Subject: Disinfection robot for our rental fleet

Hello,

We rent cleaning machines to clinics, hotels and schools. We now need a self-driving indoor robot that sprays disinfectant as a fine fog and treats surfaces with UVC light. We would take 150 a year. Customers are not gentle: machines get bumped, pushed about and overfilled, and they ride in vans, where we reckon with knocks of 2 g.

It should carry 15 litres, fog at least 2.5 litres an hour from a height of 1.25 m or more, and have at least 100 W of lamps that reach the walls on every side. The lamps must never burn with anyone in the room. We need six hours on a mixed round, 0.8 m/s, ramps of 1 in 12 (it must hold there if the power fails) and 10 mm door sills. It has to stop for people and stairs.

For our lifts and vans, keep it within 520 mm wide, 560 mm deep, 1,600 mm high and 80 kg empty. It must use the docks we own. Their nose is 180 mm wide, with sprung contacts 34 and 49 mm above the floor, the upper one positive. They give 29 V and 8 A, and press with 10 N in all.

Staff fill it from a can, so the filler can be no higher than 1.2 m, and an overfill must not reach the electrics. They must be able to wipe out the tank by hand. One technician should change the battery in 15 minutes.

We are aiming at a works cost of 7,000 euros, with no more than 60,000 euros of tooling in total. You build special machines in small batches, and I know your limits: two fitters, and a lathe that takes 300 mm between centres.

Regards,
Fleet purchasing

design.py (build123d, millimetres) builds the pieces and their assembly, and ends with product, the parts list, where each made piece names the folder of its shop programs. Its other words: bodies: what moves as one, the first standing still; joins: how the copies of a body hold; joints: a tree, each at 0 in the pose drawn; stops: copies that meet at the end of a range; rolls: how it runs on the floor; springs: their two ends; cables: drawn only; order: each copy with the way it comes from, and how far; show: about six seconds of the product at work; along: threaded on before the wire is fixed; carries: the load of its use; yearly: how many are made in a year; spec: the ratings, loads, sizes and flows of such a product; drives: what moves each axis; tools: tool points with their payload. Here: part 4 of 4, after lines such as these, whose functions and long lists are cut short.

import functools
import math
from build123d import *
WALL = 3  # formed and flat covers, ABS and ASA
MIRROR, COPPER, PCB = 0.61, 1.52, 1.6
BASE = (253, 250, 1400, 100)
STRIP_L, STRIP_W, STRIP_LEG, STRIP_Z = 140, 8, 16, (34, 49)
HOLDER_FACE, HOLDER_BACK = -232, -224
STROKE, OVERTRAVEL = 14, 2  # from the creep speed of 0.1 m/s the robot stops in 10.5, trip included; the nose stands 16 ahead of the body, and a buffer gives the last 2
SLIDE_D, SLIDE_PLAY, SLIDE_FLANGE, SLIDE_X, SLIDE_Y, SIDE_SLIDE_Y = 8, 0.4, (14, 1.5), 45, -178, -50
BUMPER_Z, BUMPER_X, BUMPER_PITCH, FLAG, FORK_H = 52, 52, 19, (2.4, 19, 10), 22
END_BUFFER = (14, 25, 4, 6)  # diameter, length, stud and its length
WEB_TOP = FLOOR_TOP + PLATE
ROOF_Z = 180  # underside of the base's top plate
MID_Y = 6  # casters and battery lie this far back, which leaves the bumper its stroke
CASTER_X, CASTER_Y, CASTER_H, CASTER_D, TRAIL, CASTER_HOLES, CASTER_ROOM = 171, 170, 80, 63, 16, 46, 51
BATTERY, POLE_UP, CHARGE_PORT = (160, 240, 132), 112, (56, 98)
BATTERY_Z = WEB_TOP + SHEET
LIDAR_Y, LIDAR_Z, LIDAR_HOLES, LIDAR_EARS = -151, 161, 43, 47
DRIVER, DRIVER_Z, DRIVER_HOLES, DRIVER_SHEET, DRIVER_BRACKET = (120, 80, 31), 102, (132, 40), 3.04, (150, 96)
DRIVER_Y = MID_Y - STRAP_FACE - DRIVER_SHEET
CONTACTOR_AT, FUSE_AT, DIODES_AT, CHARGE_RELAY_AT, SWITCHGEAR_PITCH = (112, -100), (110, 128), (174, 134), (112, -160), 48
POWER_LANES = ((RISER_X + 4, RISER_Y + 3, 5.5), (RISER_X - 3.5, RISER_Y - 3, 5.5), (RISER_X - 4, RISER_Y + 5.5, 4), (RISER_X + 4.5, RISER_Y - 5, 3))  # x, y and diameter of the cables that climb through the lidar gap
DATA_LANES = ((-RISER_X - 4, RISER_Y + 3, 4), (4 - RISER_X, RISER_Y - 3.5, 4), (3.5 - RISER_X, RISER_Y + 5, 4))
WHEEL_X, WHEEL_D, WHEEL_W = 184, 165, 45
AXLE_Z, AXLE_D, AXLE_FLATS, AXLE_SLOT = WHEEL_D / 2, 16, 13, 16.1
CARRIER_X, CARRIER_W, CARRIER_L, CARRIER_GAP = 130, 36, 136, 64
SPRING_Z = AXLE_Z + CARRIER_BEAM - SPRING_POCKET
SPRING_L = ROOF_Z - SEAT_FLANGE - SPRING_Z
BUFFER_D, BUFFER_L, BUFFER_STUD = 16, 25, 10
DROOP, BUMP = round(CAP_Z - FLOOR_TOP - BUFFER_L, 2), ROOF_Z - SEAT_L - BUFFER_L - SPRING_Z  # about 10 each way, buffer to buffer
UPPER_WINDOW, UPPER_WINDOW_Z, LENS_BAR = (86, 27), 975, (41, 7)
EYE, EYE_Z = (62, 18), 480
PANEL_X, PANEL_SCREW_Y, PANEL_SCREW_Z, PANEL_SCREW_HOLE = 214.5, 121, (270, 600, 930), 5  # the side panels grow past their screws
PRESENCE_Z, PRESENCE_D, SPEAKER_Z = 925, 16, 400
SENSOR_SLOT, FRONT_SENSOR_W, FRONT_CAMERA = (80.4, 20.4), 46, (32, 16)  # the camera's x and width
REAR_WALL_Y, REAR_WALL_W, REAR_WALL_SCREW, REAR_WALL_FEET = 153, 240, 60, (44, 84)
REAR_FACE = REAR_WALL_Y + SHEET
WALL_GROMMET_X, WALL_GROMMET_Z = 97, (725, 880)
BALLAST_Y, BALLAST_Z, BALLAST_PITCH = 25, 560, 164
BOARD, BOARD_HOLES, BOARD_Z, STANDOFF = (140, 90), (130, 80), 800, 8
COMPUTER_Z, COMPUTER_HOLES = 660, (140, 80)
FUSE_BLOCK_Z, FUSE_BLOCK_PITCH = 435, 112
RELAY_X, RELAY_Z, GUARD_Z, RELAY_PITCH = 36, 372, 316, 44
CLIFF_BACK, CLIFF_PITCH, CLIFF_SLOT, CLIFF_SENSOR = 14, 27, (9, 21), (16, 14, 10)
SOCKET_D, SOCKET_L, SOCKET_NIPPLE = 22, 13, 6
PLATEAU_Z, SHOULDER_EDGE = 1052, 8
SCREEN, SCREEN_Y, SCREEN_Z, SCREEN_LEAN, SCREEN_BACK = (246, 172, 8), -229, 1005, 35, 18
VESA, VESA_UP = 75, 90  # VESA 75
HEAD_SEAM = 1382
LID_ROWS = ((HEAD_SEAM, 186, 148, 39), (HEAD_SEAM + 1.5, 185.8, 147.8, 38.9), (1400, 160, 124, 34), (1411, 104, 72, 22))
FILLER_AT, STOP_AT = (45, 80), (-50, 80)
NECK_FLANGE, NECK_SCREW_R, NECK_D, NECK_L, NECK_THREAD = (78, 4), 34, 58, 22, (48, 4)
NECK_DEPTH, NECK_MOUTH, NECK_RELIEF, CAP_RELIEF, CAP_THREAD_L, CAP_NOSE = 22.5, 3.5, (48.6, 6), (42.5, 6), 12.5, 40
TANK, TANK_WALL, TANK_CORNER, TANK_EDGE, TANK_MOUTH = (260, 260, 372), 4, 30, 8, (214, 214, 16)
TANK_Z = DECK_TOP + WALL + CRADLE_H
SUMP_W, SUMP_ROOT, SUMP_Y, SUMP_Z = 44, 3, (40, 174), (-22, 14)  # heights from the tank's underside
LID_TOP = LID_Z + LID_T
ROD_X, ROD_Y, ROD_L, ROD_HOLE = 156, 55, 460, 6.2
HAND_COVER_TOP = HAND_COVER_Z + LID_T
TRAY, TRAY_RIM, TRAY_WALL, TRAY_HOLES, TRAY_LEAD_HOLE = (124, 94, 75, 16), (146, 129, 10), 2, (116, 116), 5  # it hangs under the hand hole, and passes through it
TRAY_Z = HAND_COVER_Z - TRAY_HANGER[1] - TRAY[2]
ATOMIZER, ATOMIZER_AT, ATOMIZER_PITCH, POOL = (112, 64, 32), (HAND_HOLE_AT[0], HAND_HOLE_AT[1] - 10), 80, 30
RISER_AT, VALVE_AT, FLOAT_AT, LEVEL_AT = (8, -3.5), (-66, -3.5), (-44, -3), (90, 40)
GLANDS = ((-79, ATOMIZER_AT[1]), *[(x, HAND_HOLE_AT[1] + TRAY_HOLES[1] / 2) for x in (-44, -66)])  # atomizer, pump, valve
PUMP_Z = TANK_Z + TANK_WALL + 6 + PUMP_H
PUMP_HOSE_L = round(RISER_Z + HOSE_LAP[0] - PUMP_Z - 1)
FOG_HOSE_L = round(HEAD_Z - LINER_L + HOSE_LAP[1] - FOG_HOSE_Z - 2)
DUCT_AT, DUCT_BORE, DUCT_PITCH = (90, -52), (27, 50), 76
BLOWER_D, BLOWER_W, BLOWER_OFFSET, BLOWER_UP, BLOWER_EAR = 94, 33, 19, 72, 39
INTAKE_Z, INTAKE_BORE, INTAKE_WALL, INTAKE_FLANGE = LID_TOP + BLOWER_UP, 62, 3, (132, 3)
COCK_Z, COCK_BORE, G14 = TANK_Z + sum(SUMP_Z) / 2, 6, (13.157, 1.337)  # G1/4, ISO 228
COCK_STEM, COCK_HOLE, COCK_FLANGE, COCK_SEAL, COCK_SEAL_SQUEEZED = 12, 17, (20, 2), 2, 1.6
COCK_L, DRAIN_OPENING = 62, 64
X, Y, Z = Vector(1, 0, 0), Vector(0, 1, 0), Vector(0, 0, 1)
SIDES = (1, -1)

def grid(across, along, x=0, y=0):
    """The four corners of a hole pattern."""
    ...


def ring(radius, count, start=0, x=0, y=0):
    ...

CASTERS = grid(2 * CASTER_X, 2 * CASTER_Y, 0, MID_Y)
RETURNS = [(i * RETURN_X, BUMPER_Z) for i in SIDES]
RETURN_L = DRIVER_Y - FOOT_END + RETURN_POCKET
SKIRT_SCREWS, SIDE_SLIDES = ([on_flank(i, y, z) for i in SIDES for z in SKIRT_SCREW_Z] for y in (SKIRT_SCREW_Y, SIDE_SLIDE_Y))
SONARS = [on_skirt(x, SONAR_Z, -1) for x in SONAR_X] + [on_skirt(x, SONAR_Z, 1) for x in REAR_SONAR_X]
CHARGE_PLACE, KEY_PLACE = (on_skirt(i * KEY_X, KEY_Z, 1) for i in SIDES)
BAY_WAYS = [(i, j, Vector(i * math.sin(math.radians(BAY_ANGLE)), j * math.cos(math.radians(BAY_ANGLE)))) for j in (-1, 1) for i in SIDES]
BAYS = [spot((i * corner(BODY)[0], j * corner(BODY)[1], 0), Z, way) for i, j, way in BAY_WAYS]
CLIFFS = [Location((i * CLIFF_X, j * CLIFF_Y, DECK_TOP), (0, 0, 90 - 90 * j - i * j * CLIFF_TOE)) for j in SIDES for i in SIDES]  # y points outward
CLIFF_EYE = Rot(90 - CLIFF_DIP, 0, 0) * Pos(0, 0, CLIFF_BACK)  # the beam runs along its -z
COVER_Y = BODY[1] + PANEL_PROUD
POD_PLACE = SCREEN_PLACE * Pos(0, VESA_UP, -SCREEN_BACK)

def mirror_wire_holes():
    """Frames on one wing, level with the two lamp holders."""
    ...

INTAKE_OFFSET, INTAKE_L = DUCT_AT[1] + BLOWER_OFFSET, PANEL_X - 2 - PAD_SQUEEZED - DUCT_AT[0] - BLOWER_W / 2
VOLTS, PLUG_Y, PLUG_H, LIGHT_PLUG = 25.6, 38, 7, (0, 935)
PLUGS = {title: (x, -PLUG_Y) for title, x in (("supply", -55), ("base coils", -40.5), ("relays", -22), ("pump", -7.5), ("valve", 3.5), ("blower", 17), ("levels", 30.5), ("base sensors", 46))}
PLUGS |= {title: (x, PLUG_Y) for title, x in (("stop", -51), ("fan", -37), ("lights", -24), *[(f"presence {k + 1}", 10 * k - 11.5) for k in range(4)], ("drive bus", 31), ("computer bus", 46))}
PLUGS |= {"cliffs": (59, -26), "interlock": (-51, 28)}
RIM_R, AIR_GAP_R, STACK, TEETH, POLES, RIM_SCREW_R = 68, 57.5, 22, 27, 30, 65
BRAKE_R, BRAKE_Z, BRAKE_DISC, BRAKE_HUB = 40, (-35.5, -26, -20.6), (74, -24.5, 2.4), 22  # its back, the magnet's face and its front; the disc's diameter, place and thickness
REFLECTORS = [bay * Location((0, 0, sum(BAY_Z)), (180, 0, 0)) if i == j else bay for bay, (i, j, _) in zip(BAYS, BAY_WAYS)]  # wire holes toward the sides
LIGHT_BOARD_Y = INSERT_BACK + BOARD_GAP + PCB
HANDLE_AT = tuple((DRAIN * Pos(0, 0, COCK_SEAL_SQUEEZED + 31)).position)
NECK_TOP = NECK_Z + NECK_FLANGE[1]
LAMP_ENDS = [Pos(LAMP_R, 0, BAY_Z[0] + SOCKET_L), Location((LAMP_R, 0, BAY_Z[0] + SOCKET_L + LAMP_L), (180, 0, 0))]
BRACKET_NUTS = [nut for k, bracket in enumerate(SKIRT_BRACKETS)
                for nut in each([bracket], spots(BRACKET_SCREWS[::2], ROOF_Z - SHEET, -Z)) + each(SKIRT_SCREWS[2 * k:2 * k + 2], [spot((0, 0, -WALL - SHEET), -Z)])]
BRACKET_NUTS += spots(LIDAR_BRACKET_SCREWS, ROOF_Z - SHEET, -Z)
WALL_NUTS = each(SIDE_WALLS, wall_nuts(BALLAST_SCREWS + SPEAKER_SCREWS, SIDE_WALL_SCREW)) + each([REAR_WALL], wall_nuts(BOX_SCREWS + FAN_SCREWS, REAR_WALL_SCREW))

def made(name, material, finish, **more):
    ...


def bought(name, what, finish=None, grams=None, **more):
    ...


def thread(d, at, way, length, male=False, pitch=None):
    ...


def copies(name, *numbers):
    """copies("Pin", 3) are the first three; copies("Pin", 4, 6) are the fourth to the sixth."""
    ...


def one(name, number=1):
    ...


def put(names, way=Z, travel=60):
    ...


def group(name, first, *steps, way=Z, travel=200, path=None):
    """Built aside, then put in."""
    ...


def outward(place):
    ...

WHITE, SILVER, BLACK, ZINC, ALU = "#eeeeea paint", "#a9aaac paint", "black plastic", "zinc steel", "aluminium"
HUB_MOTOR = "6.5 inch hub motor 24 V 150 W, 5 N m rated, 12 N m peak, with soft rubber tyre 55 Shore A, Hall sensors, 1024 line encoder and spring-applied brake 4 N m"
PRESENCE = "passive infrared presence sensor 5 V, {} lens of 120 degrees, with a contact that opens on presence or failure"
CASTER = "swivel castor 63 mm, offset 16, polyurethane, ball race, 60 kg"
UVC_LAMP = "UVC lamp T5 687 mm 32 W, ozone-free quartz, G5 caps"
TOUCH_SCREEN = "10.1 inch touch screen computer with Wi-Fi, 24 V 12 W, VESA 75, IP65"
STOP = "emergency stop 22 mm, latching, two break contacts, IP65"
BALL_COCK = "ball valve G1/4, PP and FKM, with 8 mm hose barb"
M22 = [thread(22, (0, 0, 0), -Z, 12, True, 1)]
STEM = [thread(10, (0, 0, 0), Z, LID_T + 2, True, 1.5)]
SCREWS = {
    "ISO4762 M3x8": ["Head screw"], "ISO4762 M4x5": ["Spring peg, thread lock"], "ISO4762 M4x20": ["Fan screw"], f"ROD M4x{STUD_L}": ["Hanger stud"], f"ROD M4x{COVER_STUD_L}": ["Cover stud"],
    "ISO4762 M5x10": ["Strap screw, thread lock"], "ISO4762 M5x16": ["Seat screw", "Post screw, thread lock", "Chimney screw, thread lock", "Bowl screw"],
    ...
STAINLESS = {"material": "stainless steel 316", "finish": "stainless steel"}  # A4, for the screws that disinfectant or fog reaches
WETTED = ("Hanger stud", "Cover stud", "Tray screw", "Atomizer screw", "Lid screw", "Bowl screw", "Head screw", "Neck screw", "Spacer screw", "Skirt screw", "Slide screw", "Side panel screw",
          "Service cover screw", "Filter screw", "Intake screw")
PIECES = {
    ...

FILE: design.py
    **made("Filler neck", "PP", "#55565a plastic", threads=[thread(NECK_THREAD[0], (0, 0, NECK_FLANGE[1] - NECK_MOUTH), -Z, NECK_DEPTH - NECK_MOUTH - NECK_RELIEF[1], False, NECK_THREAD[1])]),
    **made("Filler cap", "PP", "#55565a plastic", threads=[thread(NECK_THREAD[0], (0, 0, -CAP_RELIEF[1]), -Z, CAP_THREAD_L, True, NECK_THREAD[1])]),
    **made("Cap washer", "foam", "black foam"),  # this foam and that of the other seals is closed-cell EPDM
    **made("Control board", "FR4", "green plastic"), **made("Light board", "FR4", "green plastic"), **made("Battery stop", "rubber EPDM", "black rubber"),
    **{name: {"bought": size, **(STAINLESS if name in WETTED else {})} for size, names in SCREWS.items() for name in names},
    **bought("Cover pin", "ISO2338 4x12"), **bought("Tie rod", f"ROD M6x{ROD_L}"), **bought("Tie rod washer", "ISO7089 M6"), **bought("Guide rod washer", "heavy washer DIN 7349 M6, 6.4 x 17 x 3", ZINC, 4.6, material="steel"),
    **bought("Tie rod nut", "ISO7040 M6"), **bought("Jam nut", "ISO4032 M6"), **bought("Neck nut", "ISO10511 M3"), **bought("Board standoff", f"STANDOFF M3x{STANDOFF}"), **bought("Cable gland", "GLAND M12"),
    **bought("Threaded insert", "INSERT M3x4"), **bought("Holder insert", "INSERT M4x8"), **bought("Bracket nut", "CLINCH M4"), **bought("Wall nut", "CLINCH M4"),
    **bought("Caster nut", "ISO7040 M6"), **bought("Filter nut", "ISO10511 M4"), **bought("Sealing washer", "NYLON M5"),
    **bought("Slide nut", "ISO10511 M4"), **bought("Atomizer nut", "ISO10511 M4", **STAINLESS), **bought("Cover nut", "DIN466 M4", **STAINLESS),
    **bought("Socket O-ring", "ORING 50x2.5", material="rubber FKM"),
    **bought("Ball bushing", "linear ball bushing LMB8UU, 12.7 x 22.225 x 31.75, sealed", "steel", 42, material="steel"),
    **bought("Holder bush", "nylon flanged bush 4.2 x 8 x 5.2, flange 14", "white plastic", 0.4, material="PA6"), **bought("Slide bush", "nylon flanged bush 4.2 x 8 x 2.3, flange 14", "white plastic", 0.3, material="PA6"),
    **bought("Downpipe grommet", "grommet 24 x 31 x 36", "black rubber", 4, material="rubber EPDM"), **bought("Drain cover", "membrane grommet 64 mm, pierced 10", "white rubber", 14, material="rubber EPDM"),
    **bought("Overflow valve", "duckbill check valve for a 20 pipe", "black rubber", 5, material="rubber EPDM"),
    **bought("Rubber buffer", "rubber buffer 16 x 25 with M5 x 10 stud", "black rubber", 10, material="rubber", threads=[thread(5, (0, 0, 0), -Z, BUFFER_STUD, True)]),
    **bought("Bumper buffer", "rubber buffer 14 x 25 with M4 x 6 stud", "black rubber", 7, material="rubber", threads=[thread(END_BUFFER[2], (0, 0, 0), -Z, END_BUFFER[3], True)]),
    **bought("Fog hose", f"corrugated silicone hose 50 x 3 with plain cuffs, {FOG_HOSE_L} long", "white rubber", 150, material="silicone"),  # drawn smooth
    **bought("Fog hose clip", "worm-drive hose clip 40 to 60 with thumb screw, stainless", "stainless steel", 22, material="stainless steel 316"),
    **bought("Pump hose", f"silicone hose 10 x 2, {PUMP_HOSE_L} long", "white rubber", 16, material="silicone"), **bought("Pump hose clip", "snap hose clip 13 to 15, PP", "white plastic", 1, material="PP"),
    **bought("Slot nut", "T-slot nut M4 with spring ball, slot 6", ZINC, 3, material="steel", threads=[thread(4, (0, 0, 1.2), -Z, 4.5)]),
    **bought("Bonding nut", "bonding fastener M4, stainless", "stainless steel", 3, material="stainless steel 304", threads=[thread(4, (0, 0, 0), Z, 6)]),
    **bought("Panel nut", "panel nut M22 x 1", BLACK, 3, threads=[thread(22, (0, 0, 0), Z, 4, False, 1)]),
    **bought("Valve nut", "back nut M10 x 1, PP", "white plastic", 1, material="PP", threads=[thread(10, (0, 0, 0), Z, 4, False, 1)]),
    **bought("Cable bushing", "nylon snap bushing 24 mm", BLACK, 1, material="PA6"), **bought("Board spacer", "nylon spacer 3.2 x 6 x 2", "white plastic", 0.1, material="PA6"),
    **bought("Power entry", "split cable entry 24 mm, holes 5.5, 5.5, 4 and 3", "black rubber", 5, material="rubber EPDM"),
    **bought("Data entry", "split cable entry 24 mm, three holes of 4", "black rubber", 5, material="rubber EPDM"),
    **bought("Drain seal", "flat seal G1/4, 13.2 x 20 x 2", "black rubber", 1, material="rubber FKM"),
    **bought("Drain socket", "spin-weld tank fitting G1/4, PE", "white plastic", 2, material="HDPE", threads=[thread(G14[0], (0, 0, COCK_FLANGE[1]), -Z, COCK_STEM, False, G14[1])]),
    **bought("Hub motor axle", HUB_MOTOR, "steel", 140, material="steel"), **bought("Hub motor stator", HUB_MOTOR, "#5c6066 paint", 900, material="steel"),
    **bought("Hub motor winding", HUB_MOTOR, "copper", 420, material="copper"), **bought("Wheel encoder board", HUB_MOTOR, "green plastic", 12),
    **bought("Wheel bearing inner ring", HUB_MOTOR, "steel", 13, material="steel"), **bought("Wheel bearing outer ring", HUB_MOTOR, "steel", 26, material="steel"),
    **bought("Hub motor rotor", HUB_MOTOR, "nickel", 250, material="steel"),
    **bought("Hub motor shell", HUB_MOTOR, "#2a2b2e paint", 520, material="aluminium", threads=[thread(3, (x, y, -17), Z, 8) for x, y in ring(RIM_SCREW_R, 6)]),
    **bought("Hub motor cover", HUB_MOTOR, "#2a2b2e paint", 150, material="aluminium"), **bought("Wheel encoder disc", HUB_MOTOR, "blackened steel", 8),
    **bought("Wheel brake", HUB_MOTOR, ZINC, 420, material="steel"), **bought("Wheel brake disc", HUB_MOTOR, "#55565a plastic", 20),
    **bought("Wheel lip seal", HUB_MOTOR, "black rubber", 5, material="rubber NBR"), **bought("Tyre", HUB_MOTOR, "#303033 rubber", 350, material="rubber"),
    **bought("Caster plate", CASTER, ZINC, 130, material="steel"), **bought("Caster fork", CASTER, ZINC, 110, material="steel"), **bought("Caster wheel", CASTER, "#55565a plastic", 85),
    **bought("Battery", "LiFePO4 battery pack 25.6 V 50 Ah with thermistor, BMS on CAN and separate charge port", "#24508f plastic", 11000),
    **bought("Wheel driver", "two-channel servo driver 24 V, 15 A a channel, 30 A peak, CAN, with logic supply, torque limit and two brake outputs", "black paint", 430),
    **bought("Contactor", "DC contactor 50 A, 24 V coil", BLACK, 190), **bought("Main fuse", "blade fuse holder with two separate ways, fuses 40 A and 15 A", "#b3261e plastic", 45),
    **bought("Charge diodes", "dual Schottky diode module 100 V, 2 x 30 A, common cathode, insulated base", BLACK, 30),
    **bought("Power relay", "relay 30 A, 24 V coil", BLACK, 40), **bought("Fuse block", "six-way blade fuse block with return bus, 60 A", BLACK, 150),
    **bought("Cliff sensor", "laser range sensor 5 V, 1.2 m, 4 degree beam, switched output", BLACK, 5), **bought("Bumper switch", "slotted optical switch 5 V, 5 mm slot", BLACK, 4),
    **bought("Lidar", "2D lidar scanner 360 degrees, 5 V 2 W, USB", BLACK, 105, threads=[thread(3, (x, y, 0), Z, 7) for x, y in grid(LIDAR_HOLES, LIDAR_HOLES)]),
    **bought("Ultrasonic sensor", "ultrasonic range sensor 40 kHz, two transducers, 5 V, RS-485 with address", "#1c1c1c plastic", 12),
    **bought("Key switch", "key switch 22 mm, two make contacts, 24 V 3 A", "chrome", 45, threads=M22), **bought("Charging socket", "panel socket 22 mm, two poles, 29 V 10 A, with a contact of 3 A that the plug opens", BLACK, 25, threads=M22),
    **bought("Emergency stop switch", STOP, "#e6c21a plastic", 45, threads=M22), **bought("Emergency stop button", STOP, "#c0281e plastic", 14),
    **bought("Lamp ballast", "UVC lamp ballast 24 V DC 32 W", ALU, 160), **bought("Speaker", "boxed speaker 8 ohm 3 W", BLACK, 60),
    **bought("UVC tube", UVC_LAMP, "#e8f0f2 glass", 53, material="glass"), **bought("UVC tube cap", UVC_LAMP, "white plastic", 6, material="ceramic"),
    **bought("Lamp holder", "ceramic G5 lamp holder, quarter turn, M10 x 1 nipple", "white plastic", 14, material="ceramic", threads=[thread(10, (0, 0, 0), -Z, SOCKET_NIPPLE, True, 1)]),
    **bought("Lead grommet", "grommet 3 x 6 x 9, silicone", "white rubber", 0.2, material="silicone"), **bought("Nipple nut", "lamp nut M10 x 1", ZINC, 2, material="steel", threads=[thread(10, (0, 0, 0), Z, 3, False, 1)]),
    **bought("Navigation computer", "fanless navigation computer with inertial sensor, 24 V 25 W", "#3a3d42 paint", 750),
    **bought("Atomizer converter", "DC converter 24 V to 48 V, 240 W", ALU, 480), **bought("Cooling fan", "fan 60 x 15, 24 V 2 W", BLACK, 45),
    **bought("Touch screen", TOUCH_SCREEN, "#0a0a0b plastic", 620, threads=[thread(4, (x, y, -SCREEN_BACK), Z, 8) for x, y in grid(VESA, VESA, 0, VESA_UP)]),
    **bought("Screen glass", TOUCH_SCREEN, "#0d1320 paint", 150, material="glass"),
    **bought("Front camera", "USB infrared camera 5 V 1 W", BLACK, 12), **bought("Depth camera", "USB depth camera 5 V 2 W", "#3a3d42 paint", 35),
    **bought("Presence sensor", PRESENCE.format("round"), "white plastic", 8), **bought("Front presence sensor", PRESENCE.format("strip"), "#8d8d90 plastic", 14),
    **bought("Atomizer", "ultrasonic atomizer, six glazed discs, 1.7 MHz, 48 V 180 W, 3 L/h", "stainless steel", 850, material="stainless steel 316"),
    **bought("Pump", "submersible magnet-drive pump 24 V 5 W, 3 L/min, with strainer and 10 mm spout", BLACK, 110, material="PP"),
    **bought("Tray valve", "submersible solenoid valve 24 V 4 W, normally open, PP and FKM", "white plastic", 70, material="PP", threads=[thread(10, (0, 0, 0), Z, 8, True, 1)]),
    **bought("Tray float switch", "float switch, PP, M10 stem", "white plastic", 15, material="PP", threads=STEM),
    **bought("Tank level sensor", "reed-chain level sensor, PP, M10 stem", "white plastic", 50, material="PP", threads=STEM),
    **bought("Blower", "centrifugal blower 97 x 33, 24 V 18 W, 50 m3/h, with speed signal", BLACK, 190), **bought("Air filter", "fan filter 120 mm with snap-on guard and washable mat", BLACK, 35),
    **bought("Drain cock", BALL_COCK, "white plastic", 25, material="PP", threads=[thread(G14[0], (0, 0, 0), -Z, COCK_STEM, True, G14[1])]), **bought("Drain handle", BALL_COCK, "#24508f plastic", 6, material="PP"),
}


def stator_parts(n):
    return [f"{name}-{n}" for name in ("Hub motor axle", "Hub motor stator", "Hub motor winding", "Wheel encoder board", "Wheel brake")] + copies("Wheel bearing inner ring", 2 * n - 1, 2 * n)


def rotor_parts(n):
    names = ("Hub motor shell", "Hub motor rotor", "Hub motor cover", "Wheel encoder disc", "Wheel lip seal", "Wheel brake disc", "Tyre")
    return [f"{name}-{n}" for name in names] + copies("Wheel bearing outer ring", 2 * n - 1, 2 * n)


BODIES, JOINTS, STOPS = {"frame": one("Floor plate")}, [], []
for n, (side, i) in enumerate((("left", 1), ("right", -1)), 1):
    BODIES[f"{side} carrier"] = one("Wheel carrier", n) + one("Axle cap", n) + copies("Axle cap screw, thread lock", 4 * n - 3, 4 * n) + copies("Ball bushing", 4 * n - 3, 4 * n) + stator_parts(n)
    BODIES[f"{side} wheel"] = rotor_parts(n) + copies("Motor cover screw", 6 * n - 5, 6 * n)
    JOINTS += [{"name": f"{side} suspension", "type": "slide", "on": "frame", "moves": f"{side} carrier", "at": [i * CARRIER_X, 0, AXLE_Z], "axis": [0, 0, 1], "range": [-DROOP, BUMP]},
               {"name": f"{side} wheel", "type": "hinge", "on": f"{side} carrier", "moves": f"{side} wheel", "at": [i * WHEEL_X, 0, AXLE_Z], "axis": [1, 0, 0]}]
    STOPS += [{"joint": f"{side} suspension", "at": -DROOP, "between": [f"Axle cap-{n}", f"Rubber buffer-{n}"]},
              {"joint": f"{side} suspension", "at": BUMP, "between": [f"Wheel carrier-{n}", f"Rubber buffer-{n + 2}"]}]
for n, (x, y) in enumerate(CASTERS, 1):
    BODIES[f"caster fork {n}"], BODIES[f"caster wheel {n}"] = one("Caster fork", n), one("Caster wheel", n)
    JOINTS += [{"name": f"caster swivel {n}", "type": "hinge", "on": "frame", "moves": f"caster fork {n}", "at": [x, y, CASTER_H - 9], "axis": [0, 0, 1]},
               {"name": f"caster roll {n}", "type": "hinge", "on": f"caster fork {n}", "moves": f"caster wheel {n}", "at": [x, y + TRAIL, CASTER_D / 2], "axis": [1, 0, 0]}]
BODIES |= {"filler cap": one("Filler cap") + one("Cap washer"), "drain handle": one("Drain handle"), "stop button": one("Emergency stop button")}
BODIES["bumper"] = [*one("Front skirt"), *one("Lower band"), *one("Contact holder"), *copies("Ultrasonic sensor", 6),
                    *[copy for name in ("Charging strip", "Holder insert", "Holder bush", "Holder screw") for copy in copies(name, 2)],
                    *[copy for name in ("Slide screw", "Slide bush", "Slide nut") for copy in copies(name, 4)]]
STOPS += [{"joint": "bumper", "at": 0, "between": ["Holder bush-1", "Caster bridge-2"]}, {"joint": "bumper", "at": STROKE, "between": ["Contact holder-1", "Bumper buffer-1"]}]

JOINTS += [
    {"name": "bumper", "type": "slide", "on": "frame", "moves": "bumper", "at": [0, SLIDE_Y, WEB_TOP], "axis": [0, 1, 0], "range": [0, STROKE]},
    {"name": "filler cap", "type": "screw", "on": "frame", "moves": "filler cap", "at": [*FILLER_AT, NECK_TOP], "axis": [0, 0, 1], "pitch": NECK_THREAD[1], "range": [0, 1170], "comes_out": True},
    {"name": "drain", "type": "hinge", "on": "frame", "moves": "drain handle", "at": HANDLE_AT, "axis": [0, 0, 1], "range": [0, 90], "holds_by": ["Drain cock-1", "Drain handle-1"]},
    {"name": "emergency stop", "type": "slide", "on": "frame", "moves": "stop button", "at": [*STOP_AT, PLATEAU_Z], "axis": [0, 0, -1], "range": [0, 4], "holds_by": ["Emergency stop switch-1", "Emergency stop button-1"]},
]


def joined(how, host, *guests):
    return [[guest, host, how] for some in guests for guest in some]


JOINS = [
    *joined("glue", "Wheel carrier-1", copies("Ball bushing", 4)), *joined("glue", "Wheel carrier-2", copies("Ball bushing", 5, 8)),  # retaining compound
    *joined("glue", "Contact holder-1", copies("Charging strip", 2), one("Front skirt"), one("Lower band")), *joined("press", "Contact holder-1", copies("Holder insert", 2)),
    ["Lower band-1", "Front skirt-1", "glue"], ["Rear band-1", "Rear skirt-1", "glue"], ["Battery pad-1", "Battery strap-1", "glue"], ["Battery stop-1", "Driver bracket-1", "glue"],
    *joined("glue", "Front skirt-1", copies("Ultrasonic sensor", 6)), *joined("glue", "Rear skirt-1", copies("Ultrasonic sensor", 7, 8)),
    *joined("press", "Rear wall-1", copies("Cable bushing", 4)), *joined("press", "Top plate-1", copies("Cable bushing", 5, 6)), ["Drain cover-1", "Rear shell-1", "press"],  # these snap in; their barbs aren't drawn
    *joined("press", "Base top plate-1", one("Power entry", 2), one("Data entry", 2), one("Downpipe grommet")), *joined("press", "Body deck-1", one("Power entry"), one("Data entry"), copies("Cover pin", 4)),
    *[[f"Cliff sensor-{n}", f"Cliff mount-{n}", "glue"] for n in range(1, 5)],
    *joined("press", "Skirt bracket-1", copies("Bracket nut", 4)), *joined("press", "Skirt bracket-2", copies("Bracket nut", 5, 8)), *joined("press", "Lidar bracket-1", copies("Bracket nut", 9, 12)),
    *joined("press", "Side wall-1", copies("Wall nut", 8)), *joined("press", "Side wall-2", copies("Wall nut", 9, 16)),
    *joined("press", "Rear wall-1", copies("Wall nut", 17, 38), copies("Board standoff", 4)),  # nuts and standoffs clinch themselves into the sheet
    ["Pipe socket-1", "Tank lid-1", "weld"], ["Outlet stub-1", "Hand hole cover-1", "weld"], ["Riser tube-1", "Atomizing tray-1", "weld"], ["Chimney liner-1", "Head bowl-1", "weld"], ["Filler pipe-1", "Filler neck-1", "weld"],  # hot-air welds
    *joined("weld", "Spill tray-1", copies("Tank cradle", 2), one("Downpipe")), ["Overflow pipe-1", "Tank-1", "weld"], ["Overflow valve-1", "Overflow pipe-1", "press"], ["Drain socket-1", "Tank-1", "weld"],
    *joined("clamp", "Fog hose-1", one("Outlet stub"), one("Chimney liner"), copies("Fog hose clip", 2)), *joined("clamp", "Pump hose-1", one("Riser tube"), one("Pump"), copies("Pump hose clip", 2)),
    ["Atomizer-1", "Atomizing tray-1", "rests"], ["Chimney seal-1", "Shoulder-1", "glue"], ["Intake seal-1", "Intake duct-1", "glue"],
    *joined("press", "Head lid-1", copies("Threaded insert", 4)),  # knurled, and set with heat
    *joined("glue", "Front shell-1", copies("Cleat", 4), one("Sensor insert"), one("Camera mount")),
    *joined("glue", "Rear shell-1", copies("Cleat", 5, 8), copies("Bonding nut", 6)),
    *joined("glue", "Sensor insert-1", one("Light guide"), one("Upper window"), one("Level window"), one("Front presence sensor"), one("Front camera")), ["Camera window-1", "Camera mount-1", "glue"],
    *[[f"Presence sensor-{n}", host, "glue"] for n, host in enumerate(("Side panel-1", "Side panel-2", "Rear shell-1"), 1)],
]


def drive_steps(n, i):
    """The motor comes from its maker with its cover screwed on."""
    return group(f"drive {n}", one("Wheel carrier", n), put(copies("Ball bushing", 4 * n - 3, 4 * n - 2), -Z), put(copies("Ball bushing", 4 * n - 1, 4 * n)),
                 *group(f"motor {n}", stator_parts(n) + rotor_parts(n), put(copies("Motor cover screw", 6 * n - 5, 6 * n), -X * i), way=X * i, travel=80),
                 put(one("Axle cap", n), -Z, 90), put(copies("Axle cap screw, thread lock", 4 * n - 3, 4 * n), -Z))


def bridge_steps(n):
    casters = [put([f"Caster {part}-{k}" for part in ("plate", "fork", "wheel")], -Z) for k in (2 * n - 1, 2 * n)]
    return group(f"bridge {n}", one("Caster bridge", n), put(copies("Pillar", 2 * n - 1, 2 * n)), put(copies("Pillar foot screw, thread lock", 2 * n - 1, 2 * n), -Z),
                 *casters, put(copies("Caster screw", 8 * n - 7, 8 * n), -Z), put(copies("Caster nut", 8 * n - 7, 8 * n)))


def rod_steps(*numbers):
    """The piloted rods are screwed fast first, and the floating ones once the carriers have set them."""
    return [put([f"{name}-{n}" for n in numbers], -Z) for name in ("Guide rod washer", "Guide rod screw, thread lock")]


def clinch(name, places, *runs):
    """One step for each run of nuts that point the same way."""
    return [put(copies(name, first, last), outward(places[first - 1]), 10) for first, last in runs]


def bracket_steps(n):
    return group(f"skirt bracket {n}", one("Skirt bracket", n), *clinch("Bracket nut", BRACKET_NUTS, (4 * n - 3, 4 * n - 2), (4 * n - 1, 4 * n)), way=-Z, travel=60)


def bay_steps(n, way):
    low, high = 2 * n - 1, 2 * n
    caps = [step for k, out in ((low, -Z), (high, Z)) for step in group(f"bay end {k}", one("Bay cap", k), put(one("Lamp holder", k), -out), put(one("Nipple nut", k), out), way=way)]
    return [*group(f"reflector {n}", one("Reflector", n), put(copies("Lead grommet", low, high), outward(REFLECTORS[n - 1] * mirror_wire_holes()[0]), 10), way=way),
            *caps, put(copies("Bay screw, thread lock", low, high), way)]


def lamp_step(n, way):
    """A tube goes in, and is changed, through the open bay."""
    at = (BAYS[n - 1] * LAMP_ENDS[0]).position
    return {**put(one("UVC tube", n) + copies("UVC tube cap", 2 * n - 1, 2 * n), way), "turn": {"at": list(at), "axis": [0, 0, 1], "angle": 90}}


def slide_steps(first, last):
    way = outward(SIDE_SLIDES[first - 1])
    return [put(copies("Slide screw", first, last), way), put(copies("Slide bush", first, last), -way), put(copies("Slide nut", first, last), -way)]


def cliff_steps(n):
    return group(f"cliff {n}", one("Cliff mount", n), put(one("Cliff sensor", n), outward(CLIFFS[n - 1] * CLIFF_EYE), 20), way=Z, travel=30)


def side_wall_steps(n, i):
    return group(f"side wall {n}", one("Side wall", n), *clinch("Wall nut", WALL_NUTS, (8 * n - 7, 8 * n - 6), (8 * n - 5, 8 * n)), put(copies("Lamp ballast", 2 * n - 1, 2 * n) + one("Speaker", n), X * i),
                 put(copies("Equipment screw, thread lock", 6 * n - 5, 6 * n), X * i), travel=800)


def hung(way):
    """A cover comes in 7 high, and drops over its pins."""
    return [[0, 0, 7], list(way * 200)]


def sonar_steps(first, last):
    return [put(one("Ultrasonic sensor", n), -outward(SONARS[n - 1]), 20) for n in range(first, last + 1)]


ORDER = [
    {"put": one("Floor plate")}, put(copies("Guide rod", 4) + copies("Rubber buffer", 2)), *rod_steps(1, 3),
    *bridge_steps(1), *bridge_steps(2), put(copies("Bridge screw, thread lock", 8)), *drive_steps(1, 1), *drive_steps(2, -1), *rod_steps(2, 4), put(one("Battery tray"), Z, 200),
    *group("front stop", one("Driver bracket"), put(one("Battery stop"), Y)), put(copies("Strap screw, thread lock", 3, 4), Z, 160),
    put(one("Wheel driver") + copies("Bumper switch", 2) + copies("Spring peg, thread lock", 2) + one("Bumper buffer"), -Y, 100), put(copies("Switchgear screw", 4) + copies("Bumper switch screw", 4), -Y, 100),
    put(one("Battery"), Y, 340), *group("strap", one("Battery strap"), put(one("Battery pad"), -Y), way=Y, travel=100), {"put": copies("Strap screw, thread lock", 2), "path": [[0, 0, 20], [0, 100, 0]]},
    put(copies("Suspension spring", 2), Z, 100),
    *group("base top", one("Base top plate"), put(copies("Gap post", 4) + one("Power entry", 2) + one("Data entry", 2) + one("Downpipe grommet")), put(copies("Gap post screw, thread lock", 4), -Z),
           *bracket_steps(1), *bracket_steps(2), *group("lidar bracket", one("Lidar bracket"), *clinch("Bracket nut", BRACKET_NUTS, (9, 12)), way=-Z, travel=60),
           put(copies("Spring seat", 2) + one("Contactor") + one("Main fuse") + one("Charge diodes") + one("Power relay"), -Z), put(copies("Seat screw", 2) + copies("Bracket screw, thread lock", 8)),
           put(copies("Rubber buffer", 3, 4) + copies("Switchgear screw", 5, 10) + copies("Relay screw", 2), -Z), put(one("Lidar")), put(copies("Lidar screw", 4), -Z)),
    put(copies("Guide rod screw, thread lock", 5, 8)), put(copies("Pillar screw, thread lock", 4)), put(copies("Bumper spring", 2), -Y, 100),
    *group("bumper", one("Front skirt"), put(one("Lower band"), -Z), *group("contacts", one("Contact holder"), put(copies("Charging strip", 2), -Y), put(copies("Holder insert", 2), -Z), way=Y, travel=80),
           *sonar_steps(1, 6), *slide_steps(1, 2), *slide_steps(3, 4), way=-Y, travel=260),
    put(copies("Holder bush", 2), -Z), put(copies("Holder screw", 2), -Z),
    *group("rear skirt", one("Rear skirt"), put(one("Rear band"), -Z), *sonar_steps(7, 8), put(one("Key switch"), outward(KEY_PLACE)), put(one("Charging socket"), outward(CHARGE_PLACE)),
           put(one("Panel nut"), -outward(KEY_PLACE)), put(one("Panel nut", 2), -outward(CHARGE_PLACE)), way=Y, travel=260),
    put(copies("Skirt screw", 2), outward(SKIRT_SCREWS[0])), put(copies("Skirt screw", 3, 4), outward(SKIRT_SCREWS[2])),
    *group("body frame", one("Body deck"), put(copies("Cover pin", 4) + one("Power entry") + one("Data entry") + copies("Frame post", 8)), put(copies("Post screw, thread lock", 8), -Z)),
    put(copies("Gap post screw, thread lock", 5, 8)), put(copies("Slot nut", 8)[::2], Z, 780), put(copies("Slot nut", 8)[1::2]),
    *[put(copies("Slot nut", k, k + 1) + copies("Slot nut", k + 6, k + 7), Z, 780) for k in (9, 11, 13)],
    put(copies("Tie rod", 4), Z, 800), put(copies("Jam nut", 4), Z, 500),
    *group("spill tray", one("Spill tray"), put(one("Downpipe"), -Z), put(copies("Tank cradle", 2)), travel=1000),
    *group("tank", one("Tank"), put(one("Drain socket"), Y), put(one("Drain seal"), Y), put(one("Drain cock") + one("Drain handle"), Y),
           put(one("Overflow pipe"), -Z, 300), put(one("Overflow valve"), -Z), travel=800),
    put(one("Tank gasket"), Z, 400),
    *group("tank lid", one("Tank lid"), put(one("Pipe socket")), put(one("Socket O-ring")), put(one("Air duct") + copies("Cover stud", 4)), put(copies("Lid screw", 3, 4), Z, 130),
           put(one("Blower"), Z, 130), put(copies("Blower screw", 2), X), put(one("Baffle") + one("Tank level sensor"), -Z), put(copies("Lid screw", 2), -Z, 90), travel=800),
    put(copies("Tie rod washer", 4) + one("Hand hole gasket")), put(copies("Tie rod nut", 4)),
    *group("fog unit", one("Hand hole cover"), put(one("Outlet stub") + copies("Cable gland", 3)), put(copies("Hanger stud", 4) + one("Tray float switch"), -Z), put(copies("Tray hanger", 4), -Z),
           *group("tray", one("Atomizing tray"), put(one("Riser tube"), -Z), put(one("Tray valve"), -Z), put(copies("Atomizer screw", 2), -Z),
                  put(one("Valve nut") + copies("Atomizer nut", 2), Z, 90), put(one("Atomizer"), Z, 90), way=-Z), put(copies("Tray screw", 4), -Z, 90),
           *group("pump", one("Pump hose"), put(one("Pump hose clip"), -Z), put(one("Pump hose clip", 2)), put(one("Pump"), -Z), way=-Z, travel=60), travel=800),
    put(copies("Cover nut", 4)), *group("fog hose", one("Fog hose"), put(one("Fog hose clip"), -Z), put(one("Fog hose clip", 2)), travel=320),
    *side_wall_steps(1, 1), *side_wall_steps(2, -1),
    *group("rear wall", one("Rear wall"), *clinch("Wall nut", WALL_NUTS, (17, 18), (19, 38)), put(copies("Board standoff", 4), -Y),
           put(one("Control board") + one("Navigation computer") + one("Atomizer converter") + one("Fuse block") + copies("Power relay", 2, 4) + one("Cooling fan") + copies("Cable bushing", 4), Y),
           put(copies("Board screw", 4) + copies("Equipment screw, thread lock", 13, 28) + copies("Fan screw", 4), Y), travel=800),
    put(copies("Wall screw, thread lock", 6)), *[step for n in range(1, 5) for step in cliff_steps(n)], put(copies("Cliff sensor screw", 8)),
    *group("top", one("Top plate"), put(one("Chimney") + copies("Shoulder spacer", 4) + copies("Cable bushing", 5, 6)), put(copies("Chimney screw, thread lock", 4) + copies("Spacer screw", 4), -Z)),
    put(copies("Post screw, thread lock", 9, 16) + copies("Top plate screw, thread lock", 6)),
    *[step for n, (_, _, way) in enumerate(BAY_WAYS, 1) for step in bay_steps(n, way)],
    *group("front cover", one("Front shell"), put(copies("Cleat", 4) + one("Sensor insert") + one("Camera mount"), Y, 120),
           put(one("Light guide") + one("Upper window") + one("Level window") + one("Camera window"), -Y), put(one("Front presence sensor") + one("Front camera") + one("Depth camera") + copies("Board spacer", 3), Y, 120),
           put(one("Light board"), Y, 120), put(copies("Sensor screw", 5), Y, 120), path=hung(-Y)),
    *group("rear cover", one("Rear shell"), put(copies("Cleat", 5, 8) + copies("Bonding nut", 6) + one("Presence sensor", 3), -Y, 120), path=hung(Y)),
    put(copies("Cleat screw", 4)), put(one("Drain cover"), Y), *[lamp_step(n, way) for n, (_, _, way) in enumerate(BAY_WAYS, 1)],
    *group("left cover", one("Side panel"), put(one("Air filter", 3) + one("Presence sensor"), -X), put(one("Intake duct"), -X), put(copies("Intake screw", 4), X),
           put(copies("Filter nut", 9, 12) + one("Intake seal"), -X), way=X),
    put(copies("Side panel screw", 6), X),
    *group("service cover", one("Service cover"), put(copies("Air filter", 2), -Y), put(copies("Filter screw", 8), Y), put(copies("Filter nut", 8), -Y), way=Y),
    put(copies("Service cover screw", 6), Y),
    *group("shoulder", one("Shoulder"), put(one("Chimney seal"), -Z, 80), put(one("Neck gasket")), *group("filler", one("Filler neck"), put(one("Filler pipe"), -Z), travel=400), put(copies("Neck screw", 3)), put(copies("Neck nut", 3), -Z, 80),
           put(one("Emergency stop switch") + one("Emergency stop button")), put(one("Panel nut", 3), -Z, 80),
           *group("screen", one("Touch screen") + one("Screen glass"), put(one("Screen pod"), -outward(POD_PLACE)), put(copies("Screen screw", 4), -outward(POD_PLACE), 130)),
           put(copies("Pod screw", 4), -Z, 80), travel=720),
    put(copies("Spacer screw", 5, 8)), *group("cap", one("Filler cap"), put(one("Cap washer"), -Z)),
    *group("head", one("Head bowl"), put(one("Chimney liner"), -Z), travel=720), put(copies("Sealing washer", 4)), put(copies("Bowl screw", 4)),
    *group("lid", one("Head lid"), put(copies("Threaded insert", 4), -Z)), put(copies("Head screw", 4), -Z),
    *group("right cover", one("Side panel", 2), put(one("Air filter", 4) + one("Presence sensor", 2), X), put(copies("Filter screw", 9, 12), -X), put(copies("Filter nut", 13, 16), X), way=-X),
    put(copies("Side panel screw", 7, 12), -X),
]

# ---- Cables
# A cable of several cores is drawn as one, without its plugs and ties
# Rails
#   Pack, 25.6 V, 40 A: LiFePO4 battery, switched on by the key's first contact through its BMS, which reports its charge on the CAN bus; the 40 A way of the main fuse holder.
#   Charge, 29 V, 8 A: the socket, or the strips through the charge relay; a diode each, the 15 A way, the pack's charge port. It feeds the cells alone, and the diodes keep socket and strips dead.
#     The board closes that relay only when it reads the dock's voltage on the strips; with a flat pack the dock feeds the board.
#   Drive, 25.6 V, 30 A peak: main fuse, contactor, wheel driver, brakes. When this rail fails the motors coast and the brakes close; the driver's logic and the encoders run on from the bus plug.
#   Body, 25.6 V, 19 A: main fuse, power riser, fuse block; its ways feed board (5 A), computer (3 A), screen (2 A), lamps (10 A) and fog relay (15 A).
#   Lamps, 25.6 V, 6 A: lamp relay and guard relay in series, each read back by the board. The sockets of the relays pass the return through.
#   Safe, 25.6 V, 1.4 A: control board, through the stop button's first contact, the key's second and the socket's, in series, and read back; it feeds pump, blower and the coils of contactor, lamp, guard and fog relay.
#     So nothing drives, shines or fogs with the key off or the charger's lead plugged in.
#   Fog, 48 V, 4 A: fog relay, converter, atomizer.   Sensors, 5 V, 1 A, and logic, 3.3 V, 0.1 A: regulators on the control board.
# Motors, sensors and switches
#   Hub motors, 8 A rated and 15 A peak, with Hall sensors and encoders: wheel driver, one cable each through the hollow axle. The driver listens to the CAN bus.
#     It speeds up at 0.5 m/s2 and brakes at 1.5 m/s2, which stops the robot from 0.8 m/s in 255 mm with its delay.
#   Pump, tray valve, blower with its speed signal, cooling fan: control board, a plug each.   UVC tubes: a ballast each, on the lamp rail.
#   Stop button: board plug "stop"; the second contact goes to the controller.   Key and socket: plug "interlock".   Float switch and level sensor: plug "levels".
#   Presence sensors, one to each side: a plug and an input each; the coils of lamp and guard relay get current only while all four report an empty room.
#   The leads of atomizer, pump, valve and float part at plugs above the hand hole's cover, and that of the right presence sensor at its panel; no other cable crosses the cover's way out.
#   Cliff sensors: one chain on plug "cliffs", a core each.   Ultrasonic sensors and bumper switches: one chain on plug "base sensors", through the data riser; the board polls the sensors in turn over RS-485.
#   Lidar, both cameras, screen and speakers: navigation computer, which is on the CAN bus with board, driver and battery.
RED, DARK, GREY, BLUE = "#b3261e rubber", "black rubber", "#8a8c90 rubber", "#24508f rubber"


def cable(d, finish, *corners, starts_on=None, on="frame"):
    """Straight runs between the corners, each bent to 3.2 diameters."""
    points, radius = [Vector(p) for p in corners], 3.2 * d
    ways = [(b - a).normalized() for a, b in zip(points, points[1:])]
    through = [(points[0], ways[0])]
    for at, a, b in zip(points[1:], ways, ways[1:]):
        half = math.radians(a.get_angle(b)) / 2
        reach = radius * math.tan(half)
        through += [(at - a * reach, a), (at + (b - a).normalized() * (radius / math.cos(half) - radius), (a + b).normalized()), (at + b * reach, b)]
    through.append((points[-1], ways[-1]))
    kept = [item for k, item in enumerate(through) if k in (0, len(through) - 1) or min((item[0] - through[n][0]).length for n in (k - 1, -1)) > 0.5]
    return {"d": d, "finish": finish, "through": [[starts_on if starts_on and k < 4 else on, [round(v, 2) for v in at], [round(v, 4) for v in way]] for k, (at, way) in enumerate(kept)]}


def plug(title, y, across=0):
    """Out of a plug on the control board, as far as y."""
    x, z = across - PLUGS[title][0], BOARD_Z + PLUGS[title][1]
    return [(x, REAR_WALL_Y + STANDOFF + PCB + PLUG_H, z), (x, y, z)]


def climb(lane, *heights):
    """Along a lane through the lidar gap."""
    return [(*lane[:2], z) for z in heights]


def inward(x, z, y=184, end=120):
    """Through a bushing of the rear wall."""
    return [(x, y, z), (x, end, z)]


def forward(k, y):
    """In lane k through the upper left bushing, and past the filler pipe to the front."""
    x, z = ring(5.5, 5, 180, WALL_GROMMET_X, WALL_GROMMET_Z[1])[k]
    return inward(x, z, y, -140)


def round_post(i, z, y):
    """From behind the rear wall, between its edge and the corner post, to the side."""
    return [(i * 128, y, z), (i * 128, 143, z), (i * 185, 120, z)]


def sonar(n, up):
    """Out of the back of an ultrasonic sensor."""
    return [(SONARS[n] * Pos(0, up, -depth)).position for depth in (WALL + 11.7, WALL + 25)]


def cliff(n, across):
    """Out of the back of a cliff sensor."""
    return [(CLIFFS[n] * CLIFF_EYE * Pos(across, 0, CLIFF_SENSOR[2] + t)).position for t in (0, 12)]


def lamp_lead(n, top):
    """From an end of a ballast, behind the reflector and through it to a lamp holder."""
    (i, j, _), k = BAY_WAYS[n], 1 if top else -1
    eye = max((REFLECTORS[n] * place for place in mirror_wire_holes()), key=lambda place: k * place.position.Z)
    inner, outer = ((eye * Pos(0, 0, t)).position for t in (-9, 20))
    x, y = i * 193, j * BALLAST_Y
    return cable(3, GREY, (x, y, BALLAST_Z + k * 75), (x, y, BALLAST_Z + k * 105), (outer.X, outer.Y, BALLAST_Z + k * 105), outer, inner)


POLE_Y, POLE_Z, DRIVER_SIDE = MID_Y + BATTERY[1] / 2, BATTERY_Z + POLE_UP, DRIVER[0] / 2
FUSE_LOW, DIODES_LOW, RELAY_LOW, FEED_Z, PORT_Z = ROOF_Z - 24, ROOF_Z - 18, ROOF_Z - 32, BALLAST_Z - 50, BATTERY_Z + CHARGE_PORT[1]
RELAY_FRONT, STRIP_END, STRIP_TAIL = REAR_FACE + 32, (STRIP_L - COPPER) / 2, HOLDER_FACE + STRIP_LEG - 3.5
SCREEN_PORT = [(POD_PLACE * Pos(0, 0, t)).position for t in (-27, 0)]
CABLES = [
    # Battery, drives and charging; nothing fixed crosses the battery's way out
    cable(5.5, RED, (19, 131, POLE_Z), (45, 131, POLE_Z), (70, 131, 166), (95, 131, 166)),
    cable(5.5, RED, (102, 110, 166), (102, -82, 166)),
    cable(5.5, RED, (97, -118, 130), (97, -140, 130), (DRIVER_SIDE, -140, 130)),
    cable(5.5, DARK, (-19, 131, POLE_Z), (-89, 131, POLE_Z), (-89, -140, 130), (-DRIVER_SIDE, -140, 130)),
    *[cable(7.5, DARK, (i * 118, 0, AXLE_Z), (i * 88, 0, AXLE_Z), (i * 88, -60, AXLE_Z), (i * 88, -95, DRIVER_Z), (i * 88, -140, DRIVER_Z), (i * DRIVER_SIDE, -140, DRIVER_Z), starts_on=f"{side} carrier")
      for side, i in (("left", 1), ("right", -1))],
    *[cable(3, GREY, (i * (WHEEL_X + BRAKE_Z[0]), -25, 108), (i * 88, -25, 108), (i * 84, -60, 110), (i * 84, -146, 110), (i * DRIVER_SIDE, -146, 110), starts_on=f"{side} carrier") for side, i in (("left", 1), ("right", -1))],
    cable(4, RED, (STRIP_END, STRIP_TAIL, STRIP_Z[1] + 4), (STRIP_END, STRIP_TAIL, 81), (104, -170, 112), (104, -170, RELAY_LOW), starts_on="bumper"),
    cable(4, DARK, (COPPER / 2 - STRIP_END, STRIP_TAIL, STRIP_Z[0]), (-63, STRIP_TAIL, STRIP_Z[1]), (-63, STRIP_TAIL, 76), (-78, -146, 76), (-DRIVER_SIDE, -146, 76), starts_on="bumper"),
    cable(4, RED, (104, -151, RELAY_LOW), (104, -151, 114), (104, 122, 114), (DIODES_AT[0], 122, 114), (DIODES_AT[0], 122, DIODES_LOW)),
    cable(4, RED, *[(CHARGE_PLACE * Pos(-4, 0, -t)).position for t in (26, 42)], (122, 200, 122), (122, 146, 122), (DIODES_AT[0], 146, 122), (DIODES_AT[0], 146, DIODES_LOW)),
    cable(4, RED, (DIODES_AT[0] - 12.5, DIODES_AT[1], 168), (FUSE_AT[0] + 15, DIODES_AT[1], 168)),
    cable(4, RED, (99, 131, FUSE_LOW), (99, 131, PORT_Z), (CHARGE_PORT[0] + 8, 131, PORT_Z)),
    cable(3, GREY, *[(CHARGE_PLACE * Pos(0, -6, -t)).position for t in (26, 58)], *[(KEY_PLACE * Pos(0, -6, -t)).position for t in (58, 34)]),
    cable(4, DARK, *[(CHARGE_PLACE * Pos(4, 0, -t)).position for t in (26, 50)], (2, 160, POLE_Z - 5), (2, POLE_Y + 12, POLE_Z - 5)),
    cable(3, GREY, *[(KEY_PLACE * Pos(0, 0, -t)).position for t in (34, 54)], (-12, 160, POLE_Z), (-12, POLE_Y + 12, POLE_Z)),
    cable(4, BLUE, (-10, 130, POLE_Z + 8), (-10, 130, 175), (-10, 60, 175), (-70, -100, 175), (-70, -136, 175), (-54, -136, 160), (-54, -136, DRIVER_Z + DRIVER[1] / 2)),
    # Power riser
    cable(5.5, RED, (106, 138, FUSE_LOW), (106, 138, 132), *climb(POWER_LANES[0], 132, 260), (94, 176, 300), (94, 176, 396), (50, 176, 420)),
    cable(5.5, DARK, (12, POLE_Y + 12, POLE_Z + 3), (12, 173, POLE_Z + 3), *climb(POWER_LANES[1], POLE_Z + 3, 250), (84, 168, 290), (84, 168, 404), (50, 168, 428)),
    cable(4, GREY, *plug("base coils", 212), (40.5, 212, 460), (98, 200, 300), *climb(POWER_LANES[2], 260, 104), (95, 100, 122), (95, -50, 140), (95, -82, 140)),
    cable(3, GREY, (124, -118, 160), (124, -145, 160)),
    cable(3, GREY, *plug("interlock", 207), (51, 207, 460), (108, 186, 330), *climb(POWER_LANES[3], 275, 162), (80, 186, 160), *[(CHARGE_PLACE * Pos(0, 6, -t)).position for t in (50, 26)]),
    # Data riser, the base's sensors and the cliff sensors
    cable(4, BLUE, *plug("drive bus", 204), (-31, 204, 460), (-106, 196, 310), *climb(DATA_LANES[0], 260, 116), (-88, 100, 116), (-88, -132, 116), (-DRIVER_SIDE, -132, 116)),
    cable(4, DARK, (0, LIDAR_Y, LIDAR_Z), (0, LIDAR_Y, 146), (-88, LIDAR_Y, 146), (-88, -110, 166), (-88, 130, 166), *climb(DATA_LANES[1], 156, 260), (-82, 164, 325), (-82, 164, 650), (-64, 164, 650)),
    cable(4, GREY, *plug("base sensors", 212), (-44, 212, 460), (-98.5, 206, 310), *climb(DATA_LANES[2], 260, 154), *[(SONARS[6] * Pos(0, 13, -t)).position for t in (40, WALL + 11.7)]),
    cable(3, GREY, *sonar(6, -16), (-80, 198, 116), (80, 198, 116), *sonar(7, -16)[::-1]),
    cable(3, GREY, *sonar(3, 0), (85, -170, 156), (85, 110, 156), (130, 156, 144), *sonar(7, 13)[::-1], starts_on="bumper"),
    *[cable(3, GREY, *sonar(n, 13 * (-1) ** n), *sonar(n - 1, 13 * (-1) ** n)[::-1], on="bumper") for n in range(1, 6)],
    *[cable(3, GREY, *sonar(n, -6), (i * 42, -194, 105), (i * 72, -170, 64), (i * 72, -133, BUMPER_Z), (i * (BUMPER_X + 6), -133, BUMPER_Z), starts_on="bumper") for n, i in ((2, -1), (3, 1))],
    cable(4, GREY, *plug("cliffs", 201), (-59, 201, 590), (-59, 193, 560), (-59, 193, 340), (-68, 172, 290), *cliff(1, -4)[::-1]),
    cable(4, GREY, *cliff(1, 4), (-46, 172, 292), (46, 172, 292), *cliff(0, -4)[::-1]),
    cable(4, GREY, *cliff(0, 4), (76, 160, 274), (128, 160, 274), (128, 143, 274), (143, 116, 274), (143, -146, 274), (70, -160, 264), *cliff(2, -4)[::-1]),
    cable(4, GREY, *cliff(2, 4), *cliff(3, -4)[::-1]),
    # Fuse block and relays
    *[cable(4, finish, (i * RELAY_X + a, 176, FUSE_BLOCK_Z - 25), (i * RELAY_X + a, 176, RELAY_Z + 15)) for i in SIDES for a, finish in ((6, RED), (-6, DARK))],
    *[cable(4, finish, (RELAY_X + a, 176, RELAY_Z - 15), (RELAY_X + a, 176, GUARD_Z + 15)) for a, finish in ((6, RED), (-6, DARK))],
    cable(4, DARK, (50, 180, 452), (82, 180, 452), (82, 188, 762), *plug("supply", 188)[::-1]),
    cable(4, DARK, (-50, 176, 452), (-82, 176, 452), (-82, 176, 625), (-64, 176, 625)),
    cable(5, DARK, (-51, 180, RELAY_Z), (-94, 180, RELAY_Z), (-94, 180, 512), (-54, 180, 512)),
    *[cable(3, GREY, *plug("relays", 204, across), (22 + across, 204, 440), (x, 204, z + 30), (x, 204, z + 6), (x, RELAY_FRONT, z + 6))
      for across, x, z in ((4, RELAY_X - 4, RELAY_Z), (0, RELAY_X - 12, GUARD_Z), (-4, 12 - RELAY_X, RELAY_Z))],
    # Lamps and speakers
    *[cable(4, DARK, (RELAY_X + i * 8, RELAY_FRONT, GUARD_Z - 8), (RELAY_X + i * 8, 218, GUARD_Z - 8), (i * 118, 208, GUARD_Z - 8), *round_post(i, GUARD_Z - 8, 186),
            (i * 185, 76, GUARD_Z), (i * 188, 66, FEED_Z), (i * 188, BALLAST_Y + 20, FEED_Z)) for i in SIDES],
    *[cable(4, DARK, (i * 188, 5, FEED_Z), (i * 188, -5, FEED_Z)) for i in SIDES],
    *[lamp_lead(n, top) for n in range(4) for top in (True, False)],
    *[cable(3, DARK, (i * 50, 192, COMPUTER_Z - 55), (i * 50, 192, 585), *round_post(i, 585, 192), (i * 185, 90, 570), (i * 194, 90, SPEAKER_Z), (i * 194, 25, SPEAKER_Z)) for i in SIDES],
    # Fog unit
    cable(5, DARK, (-54, 170, 550), (-101, 170, 550), *inward(-101, 724, 176, 0), (*GLANDS[0], 740), (*GLANDS[0], TRAY_Z + TRAY_WALL + ATOMIZER[2])),
    cable(3.5, DARK, *plug("pump", 184), (7.5, 184, 740), *inward(-93, 730), (*GLANDS[1], 735), (*GLANDS[1], TRAY_Z - 40), (RISER_AT[0], RISER_AT[1] + 13, PUMP_Z + 60), (RISER_AT[0], RISER_AT[1] + 13, PUMP_Z)),
    cable(3.5, DARK, *plug("valve", 188), (-3.5, 188, 734), *inward(-98, 731, 188), (*GLANDS[2], 735), (*GLANDS[2], TRAY_Z - 12), (VALVE_AT[0], VALVE_AT[1] + 11, TRAY_Z - 12)),
    cable(3.5, DARK, *plug("blower", 196), (-17, 196, 738), *inward(101, 729, 196), (DUCT_AT[0], 50, INTAKE_Z), (DUCT_AT[0], INTAKE_OFFSET + BLOWER_D / 2, INTAKE_Z)),
    cable(3, GREY, *plug("levels", 182, 2), (-28.5, 182, 728), *inward(101, 722, 182, 110), (*LEVEL_AT, 722), (*LEVEL_AT, LID_TOP + 2)),
    *[cable(1.6, finish, *plug("levels", 182, a - 2), (a - 32.5, 182, 738 - a), *inward(-93 + a, 722, 182, a), (FLOAT_AT[0], FLOAT_AT[1] + a, 715), (FLOAT_AT[0], FLOAT_AT[1] + a, HAND_COVER_TOP + 2))
      for a, finish in ((1, GREY), (-1, DARK))],
    # Panel, lights, cameras and sensors of the body
    cable(4, BLUE, *plug("computer bus", 194), (-80, 194, 838), (-80, 194, 700), (-64, 194, 700)),
    cable(3, DARK, *plug("fan", 186), (44, 186, 905), (44, 163, 905), (30, 163, 905)),
    cable(5, DARK, *plug("stop", 190), *inward(-WALL_GROMMET_X, WALL_GROMMET_Z[1], 190, 125), (-70, 120, 955), (*STOP_AT, 962), (*STOP_AT, PLATEAU_Z - 44)),
    cable(4, GREY, *plug("lights", 196), *forward(0, 196), (0, -170, LIGHT_PLUG[1]), (0, LIGHT_BOARD_Y + PLUG_H, LIGHT_PLUG[1])),
    cable(4, DARK, (50, 168, 446), (114, 168, 446), (114, 184, 850), *forward(1, 184), (4, -140, 955), (4, -95, 955), (4, -95, 1082), *[p + X * 4 for p in SCREEN_PORT]),
    cable(4, BLUE, (64, 168, 680), (108, 168, 680), (108, 178, 850), *forward(2, 178), (-4, -146, 955), (-4, -95, 955), (-4, -95, 1082), *[p - X * 4 for p in SCREEN_PORT]),
    cable(4, DARK, (64, 192, 665), (88, 192, 665), (88, 192, 850), *forward(3, 192), (FRONT_CAMERA[0], -165, 940), (FRONT_CAMERA[0], -186, UPPER_WINDOW_Z), (FRONT_CAMERA[0], -207, UPPER_WINDOW_Z)),
    cable(4, DARK, (64, 176, 690), (93, 176, 690), *inward(93, 727, 176, 125), (93, 100, 810), (93, -150, 810), (20, -175, 690), (20, -175, EYE_Z), (20, -202, EYE_Z)),
    *[cable(3, GREY, *plug(title, 200), (i * 40, 200, 858), *round_post(i, 858, 200), (i * 185, 0, PRESENCE_Z), (i * (PANEL_X + WALL - 15), 0, PRESENCE_Z)) for title, i in (("presence 1", 1), ("presence 4", -1))],
    cable(3, GREY, *plug("presence 2", 204), *forward(4, 204), (0, -160, 945), (0, -186, UPPER_WINDOW_Z), (0, -207, UPPER_WINDOW_Z)),
    cable(3, GREY, *plug("presence 3", 200), (0, 200, PRESENCE_Z), (0, COVER_Y - 15, PRESENCE_Z)),
]

product = {
    "name": "Disinfection spraying mobile robot",
    "yearly": 150,
    "pieces": PIECES,
    "bodies": BODIES,
    "joins": JOINS,
    "joints": JOINTS,
    "stops": STOPS,
    "springs": [*[{"copy": f"Suspension spring-{n}", "from": ["frame", [i * CARRIER_X, 0, SPRING_Z + SPRING_L]], "to": [f"{side} carrier", [i * CARRIER_X, 0, SPRING_Z]]} for n, side, i in ((1, "left", 1), (2, "right", -1))],
                *[{"copy": f"Bumper spring-{n}", "from": ["frame", [x, DRIVER_Y, z]], "to": ["bumper", [x, DRIVER_Y - RETURN_L, z]]} for n, (x, z) in enumerate(RETURNS, 1)]],
    "drives": [{"joint": f"{side} wheel", "by": [f"Hub motor stator-{n}", f"Hub motor rotor-{n}"], "rated": 5, "peak": 12, "speed": 556, "brake": True} for n, side in ((1, "left"), (2, "right"))],
    "tools": [{"on": "Tank-1", "at": [0, 0, TANK_Z + TANK_WALL], "payload_kg": 15}],
    "rolls": {"along": [0, -1, 0], "wheels": [["left wheel", "Tyre-1"], ["right wheel", "Tyre-2"], *[[f"caster roll {n}", f"Caster wheel-{n}"] for n in range(1, 5)]]},
    "cables": CABLES,
    "order": ORDER,
    "carries": [{"on": ["Tank-1"], "newtons": 150}],
    "show": [
        {"move": {"roll": 450}, "seconds": 1.2},
        {"move": {"roll": 520, "left suspension": BUMP, "right suspension": BUMP}, "seconds": 0.5},
        {"move": {"roll": 600, "left suspension": 0, "right suspension": 0}, "seconds": 0.5},
        {"light": True, "seconds": 1.3},
        {"move": {"roll": 520, **{f"caster swivel {n}": 180 for n in range(1, 5)}}, "seconds": 1},
        {"move": {"roll": 0}, "seconds": 1.5},
    ],
    "spec": {
        "size": [2 * BASE[0], 2 * BASE[1], LID_ROWS[-1][0]], "volts": VOLTS,
        "watts": 210, "run_hours": 6,  # the mean of a mixed round; fog alone draws about 310 W and the lamps alone 230
        "grams": 69000,
        "flows": [{"of": "air", "bar": 0.003, "in": [*DUCT_AT, LID_TOP + 3], "out": [0, 0, HEAD_SEAM], "bore": 20},
                  {"of": "water", "bar": 0.03, "in": [0, SUMP_Y[1] - 4, COCK_Z], "out": [0, SUMP_Y[1] + COCK_L, COCK_Z], "open": {"drain": 90}, "shut": {"drain": 0}, "bore": 5}],  # the liquid is dilute disinfectant
    },
}
